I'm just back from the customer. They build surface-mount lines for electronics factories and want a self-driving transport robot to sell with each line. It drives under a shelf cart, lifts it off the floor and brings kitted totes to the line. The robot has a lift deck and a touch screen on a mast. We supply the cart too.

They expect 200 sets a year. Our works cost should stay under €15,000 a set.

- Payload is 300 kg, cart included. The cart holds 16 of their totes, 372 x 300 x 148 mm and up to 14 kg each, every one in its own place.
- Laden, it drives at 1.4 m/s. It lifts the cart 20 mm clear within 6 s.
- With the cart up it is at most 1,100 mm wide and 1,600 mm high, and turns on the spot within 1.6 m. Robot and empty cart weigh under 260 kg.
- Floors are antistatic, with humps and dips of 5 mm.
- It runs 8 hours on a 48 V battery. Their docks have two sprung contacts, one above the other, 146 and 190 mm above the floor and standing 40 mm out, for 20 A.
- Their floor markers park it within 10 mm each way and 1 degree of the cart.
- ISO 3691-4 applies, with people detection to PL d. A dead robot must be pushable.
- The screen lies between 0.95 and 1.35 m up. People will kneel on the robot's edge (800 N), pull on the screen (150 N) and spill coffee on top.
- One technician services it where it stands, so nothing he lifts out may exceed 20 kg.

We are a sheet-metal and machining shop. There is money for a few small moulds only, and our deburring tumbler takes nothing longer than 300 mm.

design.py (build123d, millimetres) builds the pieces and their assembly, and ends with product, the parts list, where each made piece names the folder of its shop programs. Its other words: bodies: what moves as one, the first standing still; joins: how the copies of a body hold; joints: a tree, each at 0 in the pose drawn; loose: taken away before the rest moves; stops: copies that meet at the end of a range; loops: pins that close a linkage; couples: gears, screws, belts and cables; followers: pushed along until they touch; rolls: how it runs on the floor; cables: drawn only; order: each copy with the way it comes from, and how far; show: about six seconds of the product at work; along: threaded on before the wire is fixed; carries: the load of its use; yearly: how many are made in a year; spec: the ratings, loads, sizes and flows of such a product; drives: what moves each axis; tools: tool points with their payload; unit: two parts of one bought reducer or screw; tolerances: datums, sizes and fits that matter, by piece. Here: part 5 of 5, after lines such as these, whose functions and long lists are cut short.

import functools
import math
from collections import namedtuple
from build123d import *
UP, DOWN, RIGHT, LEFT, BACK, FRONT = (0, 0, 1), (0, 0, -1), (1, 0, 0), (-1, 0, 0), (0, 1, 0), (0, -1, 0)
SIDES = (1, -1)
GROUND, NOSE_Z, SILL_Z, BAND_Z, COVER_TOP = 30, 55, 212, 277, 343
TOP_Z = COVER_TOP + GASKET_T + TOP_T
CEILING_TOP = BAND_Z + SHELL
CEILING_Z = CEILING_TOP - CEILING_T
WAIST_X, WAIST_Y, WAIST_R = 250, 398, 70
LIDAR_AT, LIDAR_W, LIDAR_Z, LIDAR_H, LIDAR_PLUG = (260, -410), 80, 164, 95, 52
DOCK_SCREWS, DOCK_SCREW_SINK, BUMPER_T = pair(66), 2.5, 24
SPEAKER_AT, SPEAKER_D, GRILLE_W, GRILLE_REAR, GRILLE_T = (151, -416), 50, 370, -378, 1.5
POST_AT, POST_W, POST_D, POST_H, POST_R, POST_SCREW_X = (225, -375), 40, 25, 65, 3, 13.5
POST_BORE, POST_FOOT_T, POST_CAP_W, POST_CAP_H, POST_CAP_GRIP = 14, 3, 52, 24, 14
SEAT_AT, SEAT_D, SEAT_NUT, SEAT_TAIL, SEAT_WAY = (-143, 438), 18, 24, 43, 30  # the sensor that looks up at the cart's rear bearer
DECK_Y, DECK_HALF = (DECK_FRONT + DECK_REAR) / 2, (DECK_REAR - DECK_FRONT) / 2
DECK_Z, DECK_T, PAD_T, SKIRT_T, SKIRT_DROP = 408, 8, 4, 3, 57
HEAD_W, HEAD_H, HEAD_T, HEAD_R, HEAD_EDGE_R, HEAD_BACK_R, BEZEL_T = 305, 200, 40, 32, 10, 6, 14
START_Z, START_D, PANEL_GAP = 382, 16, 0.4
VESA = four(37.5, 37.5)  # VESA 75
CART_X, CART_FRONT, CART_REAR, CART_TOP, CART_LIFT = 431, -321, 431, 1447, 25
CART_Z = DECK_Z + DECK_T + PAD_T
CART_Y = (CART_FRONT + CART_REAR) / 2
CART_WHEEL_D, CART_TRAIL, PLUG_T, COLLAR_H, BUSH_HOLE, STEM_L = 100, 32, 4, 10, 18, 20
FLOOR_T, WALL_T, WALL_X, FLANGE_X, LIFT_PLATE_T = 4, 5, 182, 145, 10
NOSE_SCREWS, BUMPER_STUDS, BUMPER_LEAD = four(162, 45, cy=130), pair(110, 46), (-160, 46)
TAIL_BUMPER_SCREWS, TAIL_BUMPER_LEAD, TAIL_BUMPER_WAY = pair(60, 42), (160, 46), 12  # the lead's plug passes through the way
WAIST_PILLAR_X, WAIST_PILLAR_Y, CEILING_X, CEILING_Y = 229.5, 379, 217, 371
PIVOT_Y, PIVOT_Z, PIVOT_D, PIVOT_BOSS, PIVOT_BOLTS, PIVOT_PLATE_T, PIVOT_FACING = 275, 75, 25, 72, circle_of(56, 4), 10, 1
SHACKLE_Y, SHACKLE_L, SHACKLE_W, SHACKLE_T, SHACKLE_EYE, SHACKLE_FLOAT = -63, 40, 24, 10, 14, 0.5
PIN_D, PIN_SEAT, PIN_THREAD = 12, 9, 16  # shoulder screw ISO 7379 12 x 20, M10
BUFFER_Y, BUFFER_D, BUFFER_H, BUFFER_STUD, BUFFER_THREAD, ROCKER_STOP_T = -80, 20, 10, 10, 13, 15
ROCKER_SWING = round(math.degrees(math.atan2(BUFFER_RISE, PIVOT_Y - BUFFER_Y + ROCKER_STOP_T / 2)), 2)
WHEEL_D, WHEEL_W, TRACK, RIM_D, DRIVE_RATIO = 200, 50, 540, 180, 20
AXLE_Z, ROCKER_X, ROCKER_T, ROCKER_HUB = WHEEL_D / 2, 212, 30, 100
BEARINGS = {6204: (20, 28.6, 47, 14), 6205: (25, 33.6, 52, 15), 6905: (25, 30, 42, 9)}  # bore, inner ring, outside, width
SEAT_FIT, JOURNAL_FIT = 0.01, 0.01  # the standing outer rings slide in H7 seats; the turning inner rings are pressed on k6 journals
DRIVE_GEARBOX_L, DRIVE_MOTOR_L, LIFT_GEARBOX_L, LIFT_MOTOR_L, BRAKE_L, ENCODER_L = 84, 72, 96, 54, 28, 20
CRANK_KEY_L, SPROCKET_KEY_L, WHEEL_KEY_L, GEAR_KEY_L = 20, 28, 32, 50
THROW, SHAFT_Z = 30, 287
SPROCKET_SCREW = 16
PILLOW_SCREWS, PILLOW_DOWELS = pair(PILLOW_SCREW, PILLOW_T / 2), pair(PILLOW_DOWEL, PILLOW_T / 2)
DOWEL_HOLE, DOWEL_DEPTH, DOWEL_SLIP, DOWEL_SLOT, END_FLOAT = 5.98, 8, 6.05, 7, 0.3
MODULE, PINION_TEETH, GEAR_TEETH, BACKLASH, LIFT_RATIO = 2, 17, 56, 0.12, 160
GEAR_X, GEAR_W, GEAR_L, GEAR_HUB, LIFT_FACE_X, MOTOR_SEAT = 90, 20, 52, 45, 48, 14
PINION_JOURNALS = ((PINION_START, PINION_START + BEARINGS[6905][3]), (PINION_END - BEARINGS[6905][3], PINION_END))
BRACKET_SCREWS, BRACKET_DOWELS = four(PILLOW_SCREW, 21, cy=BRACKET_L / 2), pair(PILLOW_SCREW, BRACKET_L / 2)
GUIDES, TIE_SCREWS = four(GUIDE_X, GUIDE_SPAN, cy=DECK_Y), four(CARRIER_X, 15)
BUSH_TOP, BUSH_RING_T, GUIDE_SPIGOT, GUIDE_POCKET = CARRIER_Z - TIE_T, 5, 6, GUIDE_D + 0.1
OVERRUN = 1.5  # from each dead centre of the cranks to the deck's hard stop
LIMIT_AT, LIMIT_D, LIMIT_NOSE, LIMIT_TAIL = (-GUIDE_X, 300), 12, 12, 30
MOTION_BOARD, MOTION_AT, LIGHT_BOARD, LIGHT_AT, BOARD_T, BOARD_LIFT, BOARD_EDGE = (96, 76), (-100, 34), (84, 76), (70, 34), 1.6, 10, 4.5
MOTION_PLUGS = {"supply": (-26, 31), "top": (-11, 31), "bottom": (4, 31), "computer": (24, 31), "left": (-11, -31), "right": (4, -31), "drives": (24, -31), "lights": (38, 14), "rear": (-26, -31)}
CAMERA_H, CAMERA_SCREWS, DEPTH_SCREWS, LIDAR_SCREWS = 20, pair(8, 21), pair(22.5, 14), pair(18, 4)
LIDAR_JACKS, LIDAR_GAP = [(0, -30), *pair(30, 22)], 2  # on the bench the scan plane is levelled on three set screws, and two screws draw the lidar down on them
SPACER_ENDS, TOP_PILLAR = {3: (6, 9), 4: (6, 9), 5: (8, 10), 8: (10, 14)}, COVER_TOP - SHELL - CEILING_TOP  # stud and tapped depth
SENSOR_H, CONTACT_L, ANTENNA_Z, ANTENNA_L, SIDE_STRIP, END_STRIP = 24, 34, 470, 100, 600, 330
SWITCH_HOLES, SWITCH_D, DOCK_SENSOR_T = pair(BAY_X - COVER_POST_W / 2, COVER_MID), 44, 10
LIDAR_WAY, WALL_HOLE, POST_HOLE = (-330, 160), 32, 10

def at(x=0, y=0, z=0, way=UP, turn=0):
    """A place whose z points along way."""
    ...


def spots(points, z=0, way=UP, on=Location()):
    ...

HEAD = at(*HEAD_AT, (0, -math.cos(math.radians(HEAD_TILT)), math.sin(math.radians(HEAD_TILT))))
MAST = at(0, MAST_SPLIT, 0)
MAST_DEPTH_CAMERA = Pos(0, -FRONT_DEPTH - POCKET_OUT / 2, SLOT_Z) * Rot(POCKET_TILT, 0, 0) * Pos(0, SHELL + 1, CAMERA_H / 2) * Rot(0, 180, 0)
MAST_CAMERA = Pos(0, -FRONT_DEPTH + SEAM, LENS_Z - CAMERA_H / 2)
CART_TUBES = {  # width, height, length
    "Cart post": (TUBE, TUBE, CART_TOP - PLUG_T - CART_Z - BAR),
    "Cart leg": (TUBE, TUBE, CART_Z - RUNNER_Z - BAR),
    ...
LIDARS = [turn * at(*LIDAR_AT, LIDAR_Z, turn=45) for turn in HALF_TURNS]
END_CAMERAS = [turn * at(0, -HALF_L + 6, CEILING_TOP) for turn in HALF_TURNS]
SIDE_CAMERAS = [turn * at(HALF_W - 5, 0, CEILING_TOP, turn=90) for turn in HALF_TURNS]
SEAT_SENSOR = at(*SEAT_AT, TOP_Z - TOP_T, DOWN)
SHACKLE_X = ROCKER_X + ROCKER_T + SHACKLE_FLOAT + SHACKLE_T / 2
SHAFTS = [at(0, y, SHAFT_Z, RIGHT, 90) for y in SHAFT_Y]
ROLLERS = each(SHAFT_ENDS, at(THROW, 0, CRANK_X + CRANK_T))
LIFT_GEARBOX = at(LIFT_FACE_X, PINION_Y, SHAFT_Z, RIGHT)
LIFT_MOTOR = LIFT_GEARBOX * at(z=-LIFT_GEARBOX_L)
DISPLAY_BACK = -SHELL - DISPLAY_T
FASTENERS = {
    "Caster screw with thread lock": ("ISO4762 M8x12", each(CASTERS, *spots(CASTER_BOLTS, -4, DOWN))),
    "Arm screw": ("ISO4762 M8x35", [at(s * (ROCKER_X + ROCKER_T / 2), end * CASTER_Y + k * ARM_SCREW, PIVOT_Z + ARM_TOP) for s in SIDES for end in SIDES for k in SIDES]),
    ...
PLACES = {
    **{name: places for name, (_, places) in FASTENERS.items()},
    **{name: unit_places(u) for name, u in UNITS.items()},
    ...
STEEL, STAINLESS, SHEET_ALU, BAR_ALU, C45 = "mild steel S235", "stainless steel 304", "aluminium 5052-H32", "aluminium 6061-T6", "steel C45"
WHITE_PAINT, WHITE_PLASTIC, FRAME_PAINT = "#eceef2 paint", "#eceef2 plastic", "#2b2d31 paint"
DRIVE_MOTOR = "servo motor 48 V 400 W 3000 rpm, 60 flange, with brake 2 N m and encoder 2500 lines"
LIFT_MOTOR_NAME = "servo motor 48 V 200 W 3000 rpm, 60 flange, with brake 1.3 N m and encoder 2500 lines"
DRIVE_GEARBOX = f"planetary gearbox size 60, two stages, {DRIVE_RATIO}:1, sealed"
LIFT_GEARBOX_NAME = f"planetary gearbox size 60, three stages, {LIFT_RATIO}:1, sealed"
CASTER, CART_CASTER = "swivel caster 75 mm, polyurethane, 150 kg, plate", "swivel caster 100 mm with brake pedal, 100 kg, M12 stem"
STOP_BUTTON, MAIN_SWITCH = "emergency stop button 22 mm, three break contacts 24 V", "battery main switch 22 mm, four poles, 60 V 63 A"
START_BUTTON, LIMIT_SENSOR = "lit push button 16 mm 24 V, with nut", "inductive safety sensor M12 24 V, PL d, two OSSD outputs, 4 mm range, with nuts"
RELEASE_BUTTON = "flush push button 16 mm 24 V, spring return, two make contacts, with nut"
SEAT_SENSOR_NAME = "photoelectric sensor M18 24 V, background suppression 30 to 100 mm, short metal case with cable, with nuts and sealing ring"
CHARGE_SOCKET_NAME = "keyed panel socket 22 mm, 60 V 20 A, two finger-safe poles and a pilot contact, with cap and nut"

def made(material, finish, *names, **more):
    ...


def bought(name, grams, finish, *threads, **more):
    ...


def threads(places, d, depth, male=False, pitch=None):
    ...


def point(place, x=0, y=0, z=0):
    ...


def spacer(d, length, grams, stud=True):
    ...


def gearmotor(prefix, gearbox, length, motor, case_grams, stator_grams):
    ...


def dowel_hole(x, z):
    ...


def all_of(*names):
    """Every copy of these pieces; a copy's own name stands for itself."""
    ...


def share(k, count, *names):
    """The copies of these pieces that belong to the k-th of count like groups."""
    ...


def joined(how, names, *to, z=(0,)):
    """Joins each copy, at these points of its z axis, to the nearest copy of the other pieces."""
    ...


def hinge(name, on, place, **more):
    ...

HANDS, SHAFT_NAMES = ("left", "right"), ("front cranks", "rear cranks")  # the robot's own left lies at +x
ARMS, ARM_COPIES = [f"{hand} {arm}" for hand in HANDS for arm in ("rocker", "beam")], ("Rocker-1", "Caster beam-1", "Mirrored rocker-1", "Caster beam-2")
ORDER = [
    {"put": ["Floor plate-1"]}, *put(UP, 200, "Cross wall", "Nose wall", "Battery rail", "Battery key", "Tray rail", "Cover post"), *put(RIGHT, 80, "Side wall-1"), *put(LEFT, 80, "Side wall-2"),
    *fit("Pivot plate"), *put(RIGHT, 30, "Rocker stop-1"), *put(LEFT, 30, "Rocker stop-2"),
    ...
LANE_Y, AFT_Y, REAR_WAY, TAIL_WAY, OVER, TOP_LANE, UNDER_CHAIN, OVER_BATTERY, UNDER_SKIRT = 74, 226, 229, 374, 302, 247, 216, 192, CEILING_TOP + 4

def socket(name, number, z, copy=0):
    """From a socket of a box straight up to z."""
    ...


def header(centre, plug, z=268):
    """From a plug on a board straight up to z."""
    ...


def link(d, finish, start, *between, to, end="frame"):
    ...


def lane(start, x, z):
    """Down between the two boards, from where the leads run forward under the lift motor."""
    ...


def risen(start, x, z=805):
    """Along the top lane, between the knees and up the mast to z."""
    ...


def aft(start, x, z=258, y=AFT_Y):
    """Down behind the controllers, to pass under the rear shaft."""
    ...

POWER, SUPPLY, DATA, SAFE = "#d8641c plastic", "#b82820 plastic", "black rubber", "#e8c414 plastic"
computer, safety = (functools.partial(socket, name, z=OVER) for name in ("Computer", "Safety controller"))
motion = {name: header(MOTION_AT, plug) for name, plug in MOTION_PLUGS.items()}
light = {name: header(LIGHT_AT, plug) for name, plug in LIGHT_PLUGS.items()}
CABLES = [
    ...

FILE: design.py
    *[link(4, finish, aft(start, x, OVER_BATTERY, REAR_WAY), (-130, 330 - 4 * s, OVER_BATTERY), (-163, 330 - 4 * s, LIDAR_WAY[1]), (-212 - 8 * s, 330 - 4 * s, LIDAR_WAY[1]),
           to=[point(LIDARS[1], 11 * s, y, 14) for y in (LIDAR_PLUG, LIDAR_PLUG + 16)]) for s, x, start, finish in ((1, -26, safety(8), SAFE), (-1, -34, computer(14), DATA))],
    # cameras, display, radio and sound
    link(4, DATA, lane(computer(2), -34, TOP_LANE), (-34, -360, TOP_LANE), (-34, -360, CEILING_TOP + CAMERA_H / 2), to=[point(END_CAMERAS[0], -34, 25, CAMERA_H / 2)]),
    link(4, DATA, aft(computer(16), 18), (18, TAIL_WAY, 248), (18, TAIL_WAY, UNDER_SKIRT), to=[point(END_CAMERAS[1], -18, 25, 4)]),
    link(4, DATA, computer(17, z=310), (76, -15, 310), (76, -15, UNDER_CHAIN), (160, -15, UNDER_CHAIN), (160, 8, UNDER_SKIRT), to=[point(SIDE_CAMERAS[0], 8, 26, 4)]),
    link(4, DATA, computer(9, z=310), (-140, -8, 310), (-172, -8, UNDER_SKIRT), to=[point(SIDE_CAMERAS[1], 8, 26, 4)]),
    link(4, DATA, risen(computer(3), -18), to=[point(MAST * MAST_DEPTH_CAMERA, 18, y, CAMERA_H / 2) for y in (25, 61)]),
    link(4, DATA, risen(computer(4), 10), to=[point(MAST * MAST_CAMERA, 6, y, CAMERA_H / 2) for y in (26, 48)]),
    link(4, DATA, risen(computer(5), -6), to=[point(HEAD, -6, 0, z) for z in (DISPLAY_BACK - 8, -HEAD_T - 17)]),
    link(4, DATA, aft(computer(13), -45, 265), to=socket("Modem", 0, 265)),
    *[link(2, DATA, risen(socket("Modem", n, 262) + [(23, AFT_Y, 262), (23, AFT_Y, 285)], x, 360), to=[point(place, 0, ANTENNA_L / 2 + y, 2.5) for y in (0, 25)])
      for x, n, place in zip((15, -23), (2, 1), PLACES["Antenna"])],
    *[link(3, DATA, lane(computer(n), x, 240), (x, -292, 240), (s * SPEAKER_AT[0], -292, 240), (s * SPEAKER_AT[0], -360, 240), (s * SPEAKER_AT[0], -360, 300), to=[(s * SPEAKER_AT[0], SPEAKER_AT[1] + SPEAKER_D / 2, 300)])
      for s, n, x in ((1, 7, 16), (-1, 6, -30))],
    # sensors and lights
    *[link(3, DATA, motion[hand], (x, -16, 268), (x, -16, 236), (x, -288, 236), (s * 180, -288, 236), (s * 180, 6 - CEILING_Y, 236), (s * 180, 6 - CEILING_Y, 285),
           to=[(s * POST_AT[0], POST_AT[1], z) for z in (TOP_Z + POST_FOOT_T + POST_H, 315)]) for s, hand, x in zip(SIDES, HANDS, (21, -45))],
    link(3, DATA, aft(header(MOTION_AT, MOTION_PLUGS["rear"], OVER), -60), (-60, 330, 258), (-16, TAIL_WAY, 248), (-16, TAIL_WAY, UNDER_SKIRT), (-40, 405, UNDER_SKIRT),
         to=[point(SEAT_SENSOR, z=SEAT_TAIL), (*SEAT_AT, UNDER_SKIRT)]),
    *[link(3, DATA, safety(n), to=header(MOTION_AT, MOTION_PLUGS[name], OVER)) for n, name in ((14, "top"), (15, "bottom"))],
    link(3, SUPPLY, light["left"], (68, -10, 268), (68, -10, UNDER_CHAIN), (175, -10, UNDER_CHAIN), (205, -10, 236), to=[(WAIST_X - 9, -10, z) for z in (SILL_Z + 6, 236)]),
    link(3, SUPPLY, light["right"], to=[(9 - WAIST_X, 25, z) for z in (SILL_Z + 6, 268)]),
    link(3, SUPPLY, light["front"], (26, -22, 268), (26, -22, 240), to=[(26, 8 - WAIST_Y, z) for z in (SILL_Z + 6, 240)]),
    link(3, SUPPLY, aft(light["rear"][:1] + [(*light["rear"][0][:2], 314)], 68), (68, 330, 258), to=[(48, WAIST_Y - 8, z) for z in (SILL_Z + 6, 258)]),
]

ON_ROCKER = ("Drive gearbox case", "Drive gearbox screw", "Drive motor stator", "Drive brake", "Drive encoder", "Drive motor screw", "Axle housing", "Housing screw", "Axle bearing outer")
CRANK_ANGLES = (0, 80, 100, 120, 140, 160, 180)  # from 80 on the cart stands on the floor, and the deck sinks away under it

product = {
    "name": "Autonomous mobile robot for factory transport, with lift deck, screen mast and shelf cart",
    "yearly": 200,
    "pieces": {
        **made(STEEL, FRAME_PAINT, "Floor plate", "Side wall", "Cross wall", "Nose wall", "Pivot plate", "Rocker stop", "Cover post", "Battery rail", "Battery key", "Tray rail", "Wing", "Mirrored wing"),
        **made(STEEL, "zinc steel", "Caster plate", "Lidar bracket", "Limit bracket", "Slipper bracket", "Bush ring", "Mast sole", "Camera bracket", "Head bracket", "Stop bracket", "Pinion cover"),
        **made(STEEL, "blackened steel", "Shackle"),
        **made(C45, "blackened steel", "Pivot stub", "Axle", "Hub spacer", "Hub cap", "End cap", "Deck cone", "Gear shaft", "Lift shaft", "Crank"),
        **made("alloy steel 42CrMo4", "blackened steel", "Guide foot"),
        **made("alloy steel 42CrMo4", "steel", "Lift gear", "Lift pinion"),
        **made("hardened shaft steel", "steel", "Guide post"),
        **made("wear steel 450 HB", "blackened steel", "Lift shoe"),
        **made(BAR_ALU, "aluminium", "Rocker", "Mirrored rocker", "Caster beam", "Pivot sleeve", "Axle housing", "Wheel hub"),
        **made(BAR_ALU, "aluminium", "Bearing block", "Motor bracket", "Lift plate", "Carrier rail", "Carrier tie", "Mast knee", "Mast upright"),
        **made(BAR_ALU, WHITE_PAINT, "Top plate", "Waist ceiling"),
        **made(BAR_ALU, "black paint", "Deck"),
        **made(SHEET_ALU, "aluminium", "Electronics tray", "Display bracket"),
        **made(SHEET_ALU, WHITE_PAINT, "Nose panel", "Battery door", "Side cover"),
        **made(SHEET_ALU, "black paint", "Deck skirt", "Post foot"),
        **made(SHEET_ALU, "#45464c paint", "Speaker grille"),
        **made(STAINLESS, "stainless steel", "Corner panel", "Cart apron", "Shelf sheet", "Caster bush", "Cart lug", *CART_TUBES),
        **made("ABS", WHITE_PLASTIC, "Upper cover", "Mast front shell", "Mast rear shell", "Mast block"),
        **made("PC", "#4fdcff plastic", "Light band", "Sill corner"),  # opal white; the blue is its light
        **made("ABS", WHITE_PLASTIC, "Head bezel", "Head back"),
        **made("ABS", "#9aa2b0 plastic", "Camera panel"),
        **made(BAR_ALU, "black paint", "Sensor post", "Post cap"),
        **made("acetal (POM)", WHITE_PLASTIC, "Chain slipper"),
        **made("PC V0", WHITE_PLASTIC, "Charging block"),
        **made("copper", "copper", "Charging bar"),
        **made("TPU", "#33353a plastic", "Tyre"),  # an antistatic grade of 92 Shore A
        **made("rubber EPDM", "black rubber", "Seam gasket", "Deck pad"),
        **made("foam", "black rubber", "Battery pad"),  # closed-cell EPDM
        **made("rubber NBR", "#2a6355 plastic", "Shelf mat"),  # matt antistatic rubber in two layers
        **made("FR4", "green plastic", "Motion board", "Light board"),
        **{name: {"bought": standard, **({"finish": WHITE_PAINT} if name.startswith(("Charging stud", "Nose screw", "Top screw", "Sill")) else {})} for name, (standard, _) in FASTENERS.items()},
        "Corner nut": {"bought": FASTENERS["Corner nut"][0], "finish": "hardened stainless steel"},  # the type for stainless sheet, harder than its panel
        **{f"{use} bearing {ring}": {"bought": f"BEARING {size}"} for use, size in (("Lift", 6204), ("Axle", 6205)) for ring in ("inner", "outer")},  # sealed on both sides, 2RS
        **{f"Pinion bearing {ring}": bought("ball bearing 6905-2RS, 25 x 42 x 9", grams, "steel") for ring, grams in (("inner", 14), ("outer", 28))},
        **gearmotor("Drive", DRIVE_GEARBOX, DRIVE_GEARBOX_L, DRIVE_MOTOR, 850, 950),
        **gearmotor("Lift", LIFT_GEARBOX_NAME, LIFT_GEARBOX_L, LIFT_MOTOR_NAME, 1050, 650),
        **{name: bought(f"parallel key DIN 6885 A 8 x 7 x {length}", round(0.42 * length), "steel") for name, length in (("Shaft key", SPROCKET_KEY_L), ("Wheel key", WHEEL_KEY_L), ("Gear key", GEAR_KEY_L))},
        "Crank key": bought("parallel key DIN 6885 A 6 x 6 x 20", 5, "steel"),
        "Pivot bush": bought("flanged plain bush 25 x 28 x 21.5, steel lined with PTFE", 24, "steel"),
        "Shackle bush": bought("plain bush 12 x 14 x 10, steel lined with PTFE", 3, "steel"),
        "Shackle pin": bought("shoulder screw ISO 7379 12 x 20, M10", 40, "blackened steel", threads([at(z=-PIN_SEAT)], 10, PIN_THREAD, True)),
        "Caster top": bought(CASTER, 420, "zinc steel"),
        "Caster fork": bought(CASTER, 400, "zinc steel"),
        "Caster wheel": bought(CASTER, 450, "#33353a plastic"),
        "Cart caster stem": bought(CART_CASTER, 150, "zinc steel", threads([at(z=STEM_L - COLLAR_H)], 12, STEM_L, True)),
        "Cart caster fork": bought(CART_CASTER, 330, "zinc steel"),
        "Cart caster wheel": bought(CART_CASTER, 220, "#55575e plastic"),
        "Tube plug": bought("ribbed tube plug 38 x 25", 6, "black plastic", material="LDPE"),
        "Strut plug": bought("ribbed tube plug 25 x 25", 4, "black plastic", material="LDPE"),
        "Post plug": bought("ribbed tube plug 38 x 38", 9, "#b4b6b8 plastic", material="LDPE"),
        "Tote": bought("antistatic tote 372 x 300 x 148", 850, "#17181c plastic", material="PP", prop=True),
        "Buffer": bought("polyurethane buffer 20 x 10, 90 Shore A, M6 stud", 9, "black rubber", threads([at()], 6, BUFFER_STUD, True), material="TPU"),
        "Board spacer": spacer(3, BOARD_LIFT, 2),
        "Sill spacer": spacer(4, SILL_Z - LIDAR_Z + LIDAR_GAP, 15),
        "Waist pillar": spacer(8, CEILING_Z - SILL_Z, 70),
        "Top pillar": spacer(5, TOP_PILLAR, 38, stud=False),
        "Deck wiper": bought("self-adhesive wiper strip 9 x 7 with a slip-coated lip, 2.5 m", 55, "black rubber", material="rubber EPDM"),
        "Mast seal": bought("self-adhesive edging strip 5 x 10, 0.55 m", 30, WHITE_PLASTIC, material="TPE"),
        "Terminal sleeve": bought("compression limiter for M5, 7 x 7, brass", 1, "brass"),
        "Plate duct": bought("wiring duct 80 x 40 with lid, self-adhesive, 150 long", 75, "grey plastic", material="PVC"),
        "Mast duct": bought("wiring duct 60 x 40 with lid, self-adhesive, 250 long", 100, "grey plastic", material="PVC"),
        "Wall grommet": bought("snap-in cable grommet 32", 4, "black plastic", material="PA6"),
        "Post grommet": bought("snap-in cable grommet 10", 1, "black plastic", material="PA6"),
        "Plate grommet": bought("snap-in cable grommet 44", 6, "black plastic", material="PA6"),
        "Sprocket": bought("sprocket 08B-1, 20 teeth, hardened, bore 25 with keyway", 400, "steel", threads([at(-GEAR_HUB / 2, 0, -SPROCKET_SCREW, LEFT)], 6, 10)),
        "Chain": bought("roller chain ISO 606 08B-1, 84 links with joining link", 740, "blackened steel"),
        "Roller stud": bought("cam follower KR32, sealed needle bearing", 45, "steel", threads([at()], 12, 24, True, 1.5)),
        "Roller ring": bought("cam follower KR32, sealed needle bearing", 55, "steel"),
        "Guide bush": bought("flanged linear ball bushing LMF20UU", 180, "steel"),
        "Limit sensor": bought(LIMIT_SENSOR, 30, "chrome", threads([at()], LIMIT_D, LIMIT_NOSE, True, 1)),
        "Limit sensor nut": bought(LIMIT_SENSOR, 4, "chrome", threads([at(z=4)], LIMIT_D, 4, pitch=1)),
        "Battery": bought("LiFePO4 battery 48 V 30 Ah with protection (BMS), fuse, fused charge port, thermistor and isolated CAN port with 120 ohm terminator, steel case with handle", 17000, "#2a4a86 paint"),
        "Servo drive": bought("servo drive 48 V, 15 A rated, 40 A peak, CAN, brake and encoder outputs, safe torque off", 450, "black paint"),
        "Fuse panel": bought("fuse panel 58 V with 60 A main fuse, five branch fuses and shunt", 420, "#3c3f45 plastic"),
        "Converter 24 V": bought("DC-DC converter 48 V to 24 V 8 A, fused", 450, "aluminium"),
        "Converter 12 V": bought("DC-DC converter 48 V to 12 V 8 A, fused", 380, "aluminium"),
        "Contactor": bought("DC contactor 80 V 100 A, coil 24 V with suppressor, mirror contact", 350, "black plastic"),
        "Precharge resistor": bought("wirewound resistor 22 ohm 50 W in an aluminium case", 40, "aluminium"),
        "Precharge relay": bought("DC relay 60 V 10 A, coil 24 V with suppressor, force-guided contacts", 60, "black plastic"),
        "Release relay": bought("relay 24 V 6 A, four change-over poles and two break contacts, force-guided, coil 24 V with suppressor", 70, "black plastic"),
        "Release battery": bought("NiMH buffer battery 24 V 0.8 Ah with charger, fuse and thermistor", 380, "#2a4a86 plastic"),
        "Harness connector": bought("modular connector block for eight keyed plugs, with 70 A power and signal inserts", 320, "grey plastic"),
        "Dock sensor": bought("coded magnetic safety sensor 24 V, two channels", 60, "#e8c414 plastic", threads(spots(DOCK_SCREWS), 4, DOCK_SENSOR_T)),
        "Computer": bought("fanless navigation computer 12 V 40 W", 1500, "#5a5e66 paint"),
        "Safety controller": bought("safety controller 24 V, two channels, PL e, with encoder inputs and Ethernet", 400, "#e8c414 plastic"),
        "Modem": bought("5G and WLAN modem 12 V 6 W", 280, "#3c3f45 paint"),
        "Lidar": bought("2D safety lidar scanner 270 degrees 24 V 6 W, type 3, PL d, 5 m protective field, Ethernet, switched field sets, two OSSD outputs", 500, "#10142c plastic", threads(spots(LIDAR_SCREWS, 0, DOWN), 4, 8)),
        "Depth camera": bought("stereo depth camera, USB 5 V 2 W", 75, "#14151a plastic", threads(spots(DEPTH_SCREWS, 0, DOWN), 3, 7)),
        "Colour camera": bought("colour camera, USB 5 V 1 W", 25, "#14151a plastic", threads(spots(CAMERA_SCREWS, 0, DOWN), 3, 7)),
        "Cart sensor": bought("photoelectric sensor 24 V, laser spot, background suppression 5 to 60 mm, metal case", 60, "black paint"),
        "Seat sensor": bought(SEAT_SENSOR_NAME, 60, "chrome", threads([at()], SEAT_D, LIMIT_NOSE, True, 1)),
        "Seat sensor nut": bought(SEAT_SENSOR_NAME, 8, "chrome", threads([at(z=4)], SEAT_D, 4, pitch=1)),
        "Display": bought("touch display 10.1 inch 12 V 7 W, VESA 75", 620, "#b4d4f4 plastic", threads(spots(VESA, DISPLAY_BACK, DOWN), 4, 8)),
        "Emergency stop button": bought(STOP_BUTTON, 20, "#c0181e plastic", threads([at()], 22, 14, True, 1)),
        "Stop contact block": bought(STOP_BUTTON, 30, "black plastic", threads([at()], 22, 14, pitch=1)),
        "Main switch": bought(MAIN_SWITCH, 25, "black plastic", threads([at()], 22, 14, True, 1)),
        "Main switch body": bought(MAIN_SWITCH, 210, "black plastic", threads([at()], 22, 14, pitch=1)),
        "Charge socket": bought(CHARGE_SOCKET_NAME, 35, "black plastic", threads([at()], 22, 14, True, 1)),
        "Charge socket nut": bought(CHARGE_SOCKET_NAME, 6, "chrome", threads([at(z=4)], 22, 4, pitch=1)),
        "Brake release button": bought(RELEASE_BUTTON, 14, "#e8c414 plastic", threads([at()], START_D, 14, True, 1)),
        "Brake release button nut": bought(RELEASE_BUTTON, 4, "chrome", threads([at(z=4)], START_D, 4, pitch=1)),
        "Start button": bought(START_BUTTON, 14, "white plastic", threads([at()], START_D, 14, True, 1)),
        "Start button nut": bought(START_BUTTON, 4, "chrome", threads([at(z=4)], START_D, 4, pitch=1)),
        "Bumper": bought("contact safety edge 24 V, hollow profile on a rail with two M4 studs", 220, "black rubber", threads(spots(BUMPER_STUDS), 4, 11, True)),
        "Tail bumper": bought("contact safety edge 24 V, hollow profile on a rail with two M4 threads, M8 plug on its lead", 220, "black rubber", threads(spots(TAIL_BUMPER_SCREWS, 0, DOWN), 4, 8)),
        "Speaker": bought("boxed speaker 50 mm with a waterproof cone, 8 ohm 3 W", 90, "black plastic"),
        "Side LED strip": bought("RGB LED strip 24 V 6 W, 600 long, self-adhesive", 45, "#4fdcff plastic"),
        "End LED strip": bought("RGB LED strip 24 V 3 W, 330 long, self-adhesive", 25, "#4fdcff plastic"),

        "Antenna": bought("self-adhesive 5G and WLAN antenna", 8, "black plastic"),
    },
    "bodies": {
        "frame": ["Floor plate-1"],
        **{arm: [copy, *share(k, 4, "Pivot sleeve", "Pivot bush", "Sleeve screw", "Caster plate", "Arm screw", "Caster top", "Caster screw with thread lock", "Shackle pin", "Buffer"),
                 *(share(k // 2, 2, *ON_ROCKER) if arm.endswith("rocker") else [])] for k, (arm, copy) in enumerate(zip(ARMS, ARM_COPIES))},
        **{f"{hand} shackle": share(k, 2, "Shackle", "Shackle bush") for k, hand in enumerate(HANDS)},
        **{f"{hand} wheel": [f"Hub cap-{k + 1}", f"Hub screw-{k + 1}", *share(k, 2, "Axle", "Wheel key", "Drive gearbox output", "Axle bearing inner", "Hub spacer", "Wheel hub", "Tyre")] for k, hand in enumerate(HANDS)},
        **{f"{hand} rotor": [f"Clamp screw-{k + 1}", *share(k, 2, "Drive motor rotor", "Drive gearbox input")] for k, hand in enumerate(HANDS)},
        **{f"{name.lower()} {k + 1}": [f"{name}-{k + 1}"] for name in ("Caster fork", "Caster wheel", "Roller ring", "Cart caster fork", "Cart caster wheel") for k in range(4)},
        **{name: [*own, f"Shaft key-{k + 1}", *share(k, 2, "Lift bearing inner", "Crank", "Crank key", "Crank set screw", "Roller stud", "Sprocket", "Sprocket set screw")]
           for k, (name, own) in enumerate(zip(SHAFT_NAMES, (all_of("Gear shaft", "Lift gear", "Gear set screw", "Gear key"), all_of("Lift shaft"))))},
        "lift pinion": all_of("Lift pinion", "Lift gearbox output", "Pinion bearing inner"),
        "lift rotor": all_of("Lift motor rotor", "Lift gearbox input", "Clamp screw-3"),
        "deck": all_of("Deck", "Deck skirt", "Deck pad", "Deck cone", "Cone screw", "Deck screw", "Skirt screw with thread lock", "Carrier rail", "Carrier tie", "Tie screw", "Lift shoe", "Shoe screw",
                       "Guide bush", "Bush ring", "Bush screw"),
        "cart": all_of(*CART_TUBES, "Cart lug", "Cart apron", "Shelf sheet", "Shelf mat", "Tube plug", "Post plug", "Strut plug", "Caster bush", "Cart caster stem", "Tote"),
    },
    "joins": [
        # MAG fillet welds in the frame, TIG in the cart
        *joined("weld", ["Side wall", "Cross wall", "Nose wall", "Battery rail", "Battery key", "Tray rail", "Cover post", "Pivot plate"], "Floor plate"),
        *[[a, b, "weld"] for a in all_of("Cross wall", "Nose wall") for b in all_of("Side wall")],
        *[[a, f"Side wall-{k + 1}", "weld"] for k in range(2) for a in share(k, 2, "Pivot plate", "Rocker stop", "Cover post")],
        *joined("weld", ["Cart lug"], "Cart bearer"),
        *joined("weld", ["Cart post", "Cart leg"], "Cart sill"),
        *joined("weld", ["Cart leg", "Cart strut", "Caster bush"], "Cart runner"),
        *joined("weld", ["Cart leg", "Cart strut", "Cart sill"], "Cart apron"),  # the aprons are tacked, not seam welded
        *[join for name, to in (("Cart bearer", "Cart sill"), ("Cart cross rail", "Cart post"), ("Cart side rail", "Cart post"), ("Cart long divider", "Cart cross rail"))
          for join in joined("weld", [name], to, z=(0, CART_TUBES[name][2]))],
        *joined("weld", ["Cart short divider"], "Cart long divider", "Cart side rail", z=(0, CART_TUBES["Cart short divider"][2])),
        # a shelf sheet is stitched, 20 in every 80, to its rails and to both sides of its dividers, and so spans only a quarter of the shelf
        *joined("weld", ["Cart side rail", "Cart long divider", "Cart short divider", *all_of("Cart cross rail")[:8]], "Shelf sheet"),
        # inner rings, bushes, dowels and posts have their interference in the sizes; keys only sit snugly, shut in by their hubs
        *joined("press", ["Pivot bush"], "Pivot sleeve"),
        *joined("press", ["Shackle bush"], "Shackle"),
        *joined("press", ["Axle bearing inner", "Wheel key"], "Axle"),
        *joined("press", ["Lift bearing inner", "Crank key", "Shaft key", "Gear key"], "Gear shaft", "Lift shaft"),
        *joined("press", ["Pinion bearing inner"], "Lift pinion"),
        *joined("press", ["Pillow dowel"], "Lift plate"),
        *joined("snap", ["Plate grommet"], "Lift plate"),
        *joined("snap", ["Post grommet"], "Top plate"),
        *joined("snap", ["Wall grommet"], "Side wall"),
        *joined("press", ["Guide post"], "Guide foot"),
        *joined("press", ["Charging stud"], "Nose panel"),  # these studs and the corner nuts are self-clinching
        *[[nut, f"Corner panel-{k + 1}", "press"] for k in range(4) for nut in share(k, 4, "Corner nut")],
        *joined("press", ["Block insert"], "Mast block"),  # all inserts are knurled and set by heat
        *joined("press", ["Bezel insert"], "Head bezel"),
        *joined("press", all_of("Tube plug")[:4], "Cart sill"),
        *joined("press", all_of("Tube plug")[4:], "Cart runner"),
        *joined("press", ["Post plug"], "Cart post"),
        *joined("press", ["Strut plug"], "Cart strut"),
        *joined("clamp", ["Drive gearbox input", "Lift gearbox input"], "Drive motor rotor", "Lift motor rotor"),
        *joined("overmould", ["Tyre"], "Wheel hub"),
        *joined("glue", ["Mast block", "Camera panel", "Antenna", "Mast duct"], "Mast front shell"),  # ABS cement; antennas, ducts and LED strips stick by their own tape
        *joined("glue", ["Side LED strip", "End LED strip", "Plate duct"], "Lift plate"),
        *joined("glue", ["Speaker grille", "Deck wiper"], "Top plate"),
        *joined("glue", ["Mast seal"], "Speaker grille"),
        *joined("glue", ["Deck pad"], "Deck"),
        *joined("glue", ["Battery pad"], "Battery door"),
        *joined("glue", ["Shelf mat"], "Shelf sheet"),
        *joined("rests", ["Tote"], "Shelf mat"),
        *[["Battery-1", rail, "rests"] for rail in all_of("Battery rail")],  # the door's foam pads also press it against the cross wall
    ],
    "joints": [
        # the floor sets each rocker: level on a level floor, and up or down by 7 at the wheel, while both casters go half as far the other way
        *[joint for s, hand in zip(SIDES, HANDS) for joint in (
            hinge(f"{hand} rocker", "frame", at(s * (ROCKER_X + ROCKER_T), PIVOT_Y, PIVOT_Z, RIGHT), range=[-ROCKER_SWING, ROCKER_SWING]),
            hinge(f"{hand} beam", "frame", at(s * (ROCKER_X + ROCKER_T), -PIVOT_Y, PIVOT_Z, RIGHT)),
            hinge(f"{hand} shackle", f"{hand} rocker", at(s * SHACKLE_X, SHACKLE_Y, AXLE_Z + SHACKLE_L / 2, RIGHT)),
            hinge(f"{hand} wheel", f"{hand} rocker", at(s * TRACK / 2, 0, AXLE_Z, RIGHT)),
            hinge(f"{hand} rotor", f"{hand} rocker", at(s * (ROCKER_X - DRIVE_GEARBOX_L), 0, AXLE_Z, RIGHT)))],
        hinge("front cranks", "frame", SHAFTS[0], range=[-180, 0]),  # the controller's range, from dead centre to dead centre; the cranks are free to turn on
        hinge("rear cranks", "frame", SHAFTS[1]),
        hinge("lift pinion", "frame", LIFT_GEARBOX),
        hinge("lift rotor", "frame", LIFT_MOTOR),
        *[hinge(f"roller ring {k + 1}", SHAFT_NAMES[k // 2], place) for k, place in enumerate(ROLLERS)],
        # from stop to stop; the cranks use the middle 60
        {"name": "lift", "type": "slide", "on": "frame", "moves": "deck", "at": [*GUIDES[0], BUSH_TOP], "axis": UP, "range": [-2 * THROW - OVERRUN, OVERRUN]},
        {"name": "cart", "type": "slide", "on": "deck", "moves": "cart", "at": [0, CART_Y, CART_Z], "axis": UP, "range": [0, 2 * THROW], "loose": True},
        *[joint for name, carriers in (("Caster", ARMS), ("Cart caster", ["cart"] * 4)) for k, on in enumerate(carriers) for joint in (
            hinge(f"{name.lower()} fork {k + 1}", on, PLACES[f"{name} fork"][k]),
            hinge(f"{name.lower()} wheel {k + 1}", f"{name.lower()} fork {k + 1}", PLACES[f"{name} wheel"][k]))],
    ],
    "loops": [{"between": [f"{hand} shackle", f"{hand} beam"], "at": [s * SHACKLE_X, SHACKLE_Y, AXLE_Z - SHACKLE_L / 2], "axis": RIGHT} for s, hand in zip(SIDES, HANDS)],
    "stops": [
        *[{"joint": f"{hand} rocker", "at": end * ROCKER_SWING, "between": [f"Buffer-{2 * k + 1 + (end > 0)}", f"Rocker stop-{k + 1}"]} for k, hand in enumerate(HANDS) for end in SIDES],
        {"joint": "lift", "at": OVERRUN, "between": ["Guide bush-1", "End cap-1"]},
        {"joint": "lift", "at": -2 * THROW - OVERRUN, "between": ["Guide bush-1", "Guide foot-1"]},
    ],
    "couples": [
        *[{"follows": f"{hand} rotor", "drive": f"{hand} wheel", "ratio": DRIVE_RATIO, "between": share(k, 2, "Drive gearbox input", "Drive gearbox output"), "unit": True} for k, hand in enumerate(HANDS)],
        {"follows": "rear cranks", "drive": "front cranks", "ratio": 1, "between": ["Sprocket-2", "Sprocket-1"], "belt": "Chain-1"},
        {"follows": "lift pinion", "drive": "front cranks", "ratio": -GEAR_TEETH / PINION_TEETH, "between": ["Lift pinion-1", "Lift gear-1"]},
        {"follows": "lift rotor", "drive": "lift pinion", "ratio": LIFT_RATIO, "between": ["Lift gearbox input-1", "Lift gearbox output-1"], "unit": True},
    ],
    "followers": [{"joint": "lift", "between": ["Lift shoe-1", "Roller ring-1"], "toward": -1}],
    "rolls": {"along": FRONT, "wheels": [*[[f"{hand} wheel", f"Tyre-{k + 1}"] for k, hand in enumerate(HANDS)], *[[f"caster wheel {n}", f"Caster wheel-{n}"] for n in range(1, 5)]]},
    "drives": [
        # 1.27 N m x 20 x 0.94; the peak is the drive's current limit, set under the gearbox's 70
        *[{"joint": f"{hand} wheel", "by": share(k, 2, "Drive motor stator", "Drive motor rotor"), "rated": 24, "peak": 64, "speed": 900, "brake": True} for k, hand in enumerate(HANDS)],
        # the gearbox's 44 N m rated and 70 peak x 56 / 17 x 0.96; the drive limits the motor's current to that
        {"joint": "front cranks", "by": ["Lift motor stator-1", "Lift motor rotor-1"], "rated": 139, "peak": 220, "speed": 34, "brake": True},
    ],
    "tools": [{"on": "Deck-1", "at": [0, DECK_Y, DECK_Z + DECK_T], "payload_kg": 300}],  # the cart counts as part of it
    "carries": [{"on": all_of("Deck pad"), "newtons": 2950}],
    "tolerances": {  # the dowels set the gears' centres and line up the shafts' bearings
        "Lift plate": {"features": [{"at": [*point(place)[:2], LIFT_PLATE_T / 2], "d": DOWEL_HOLE, "position": 0.09} for place in PLACES["Pillow dowel"]]},
        "Bearing block": {"features": [dowel_hole(*PILLOW_DOWELS[0])]},
        "Motor bracket": {"features": [dowel_hole(*BRACKET_DOWELS[0]), *[{"at": [0, 0, sum(ends) / 2], "d": BEARINGS[6905][2] + SEAT_FIT, "position": 0.05} for ends in PINION_JOURNALS]]},
    },
    "cables": CABLES,
    "order": ORDER,
    "show": [
        {"light": True, "seconds": 0.4},
        {"move": {"roll": 700}, "seconds": 1.6},
        *[{"move": {"front cranks": -b, "cart": max(THROW * (1 - math.cos(math.radians(b))) - CART_LIFT + 0.4, 0)}, "seconds": abs(b - a) / 100, "steady": True}
          for angles in (CRANK_ANGLES, CRANK_ANGLES[::-1]) for a, b in zip(angles, angles[1:])],
        {"move": {"roll": 0}, "seconds": 1.6},
    ],
    "spec": {"grams": 207000, "volts": 48, "watts": 160, "run_hours": 8},
}
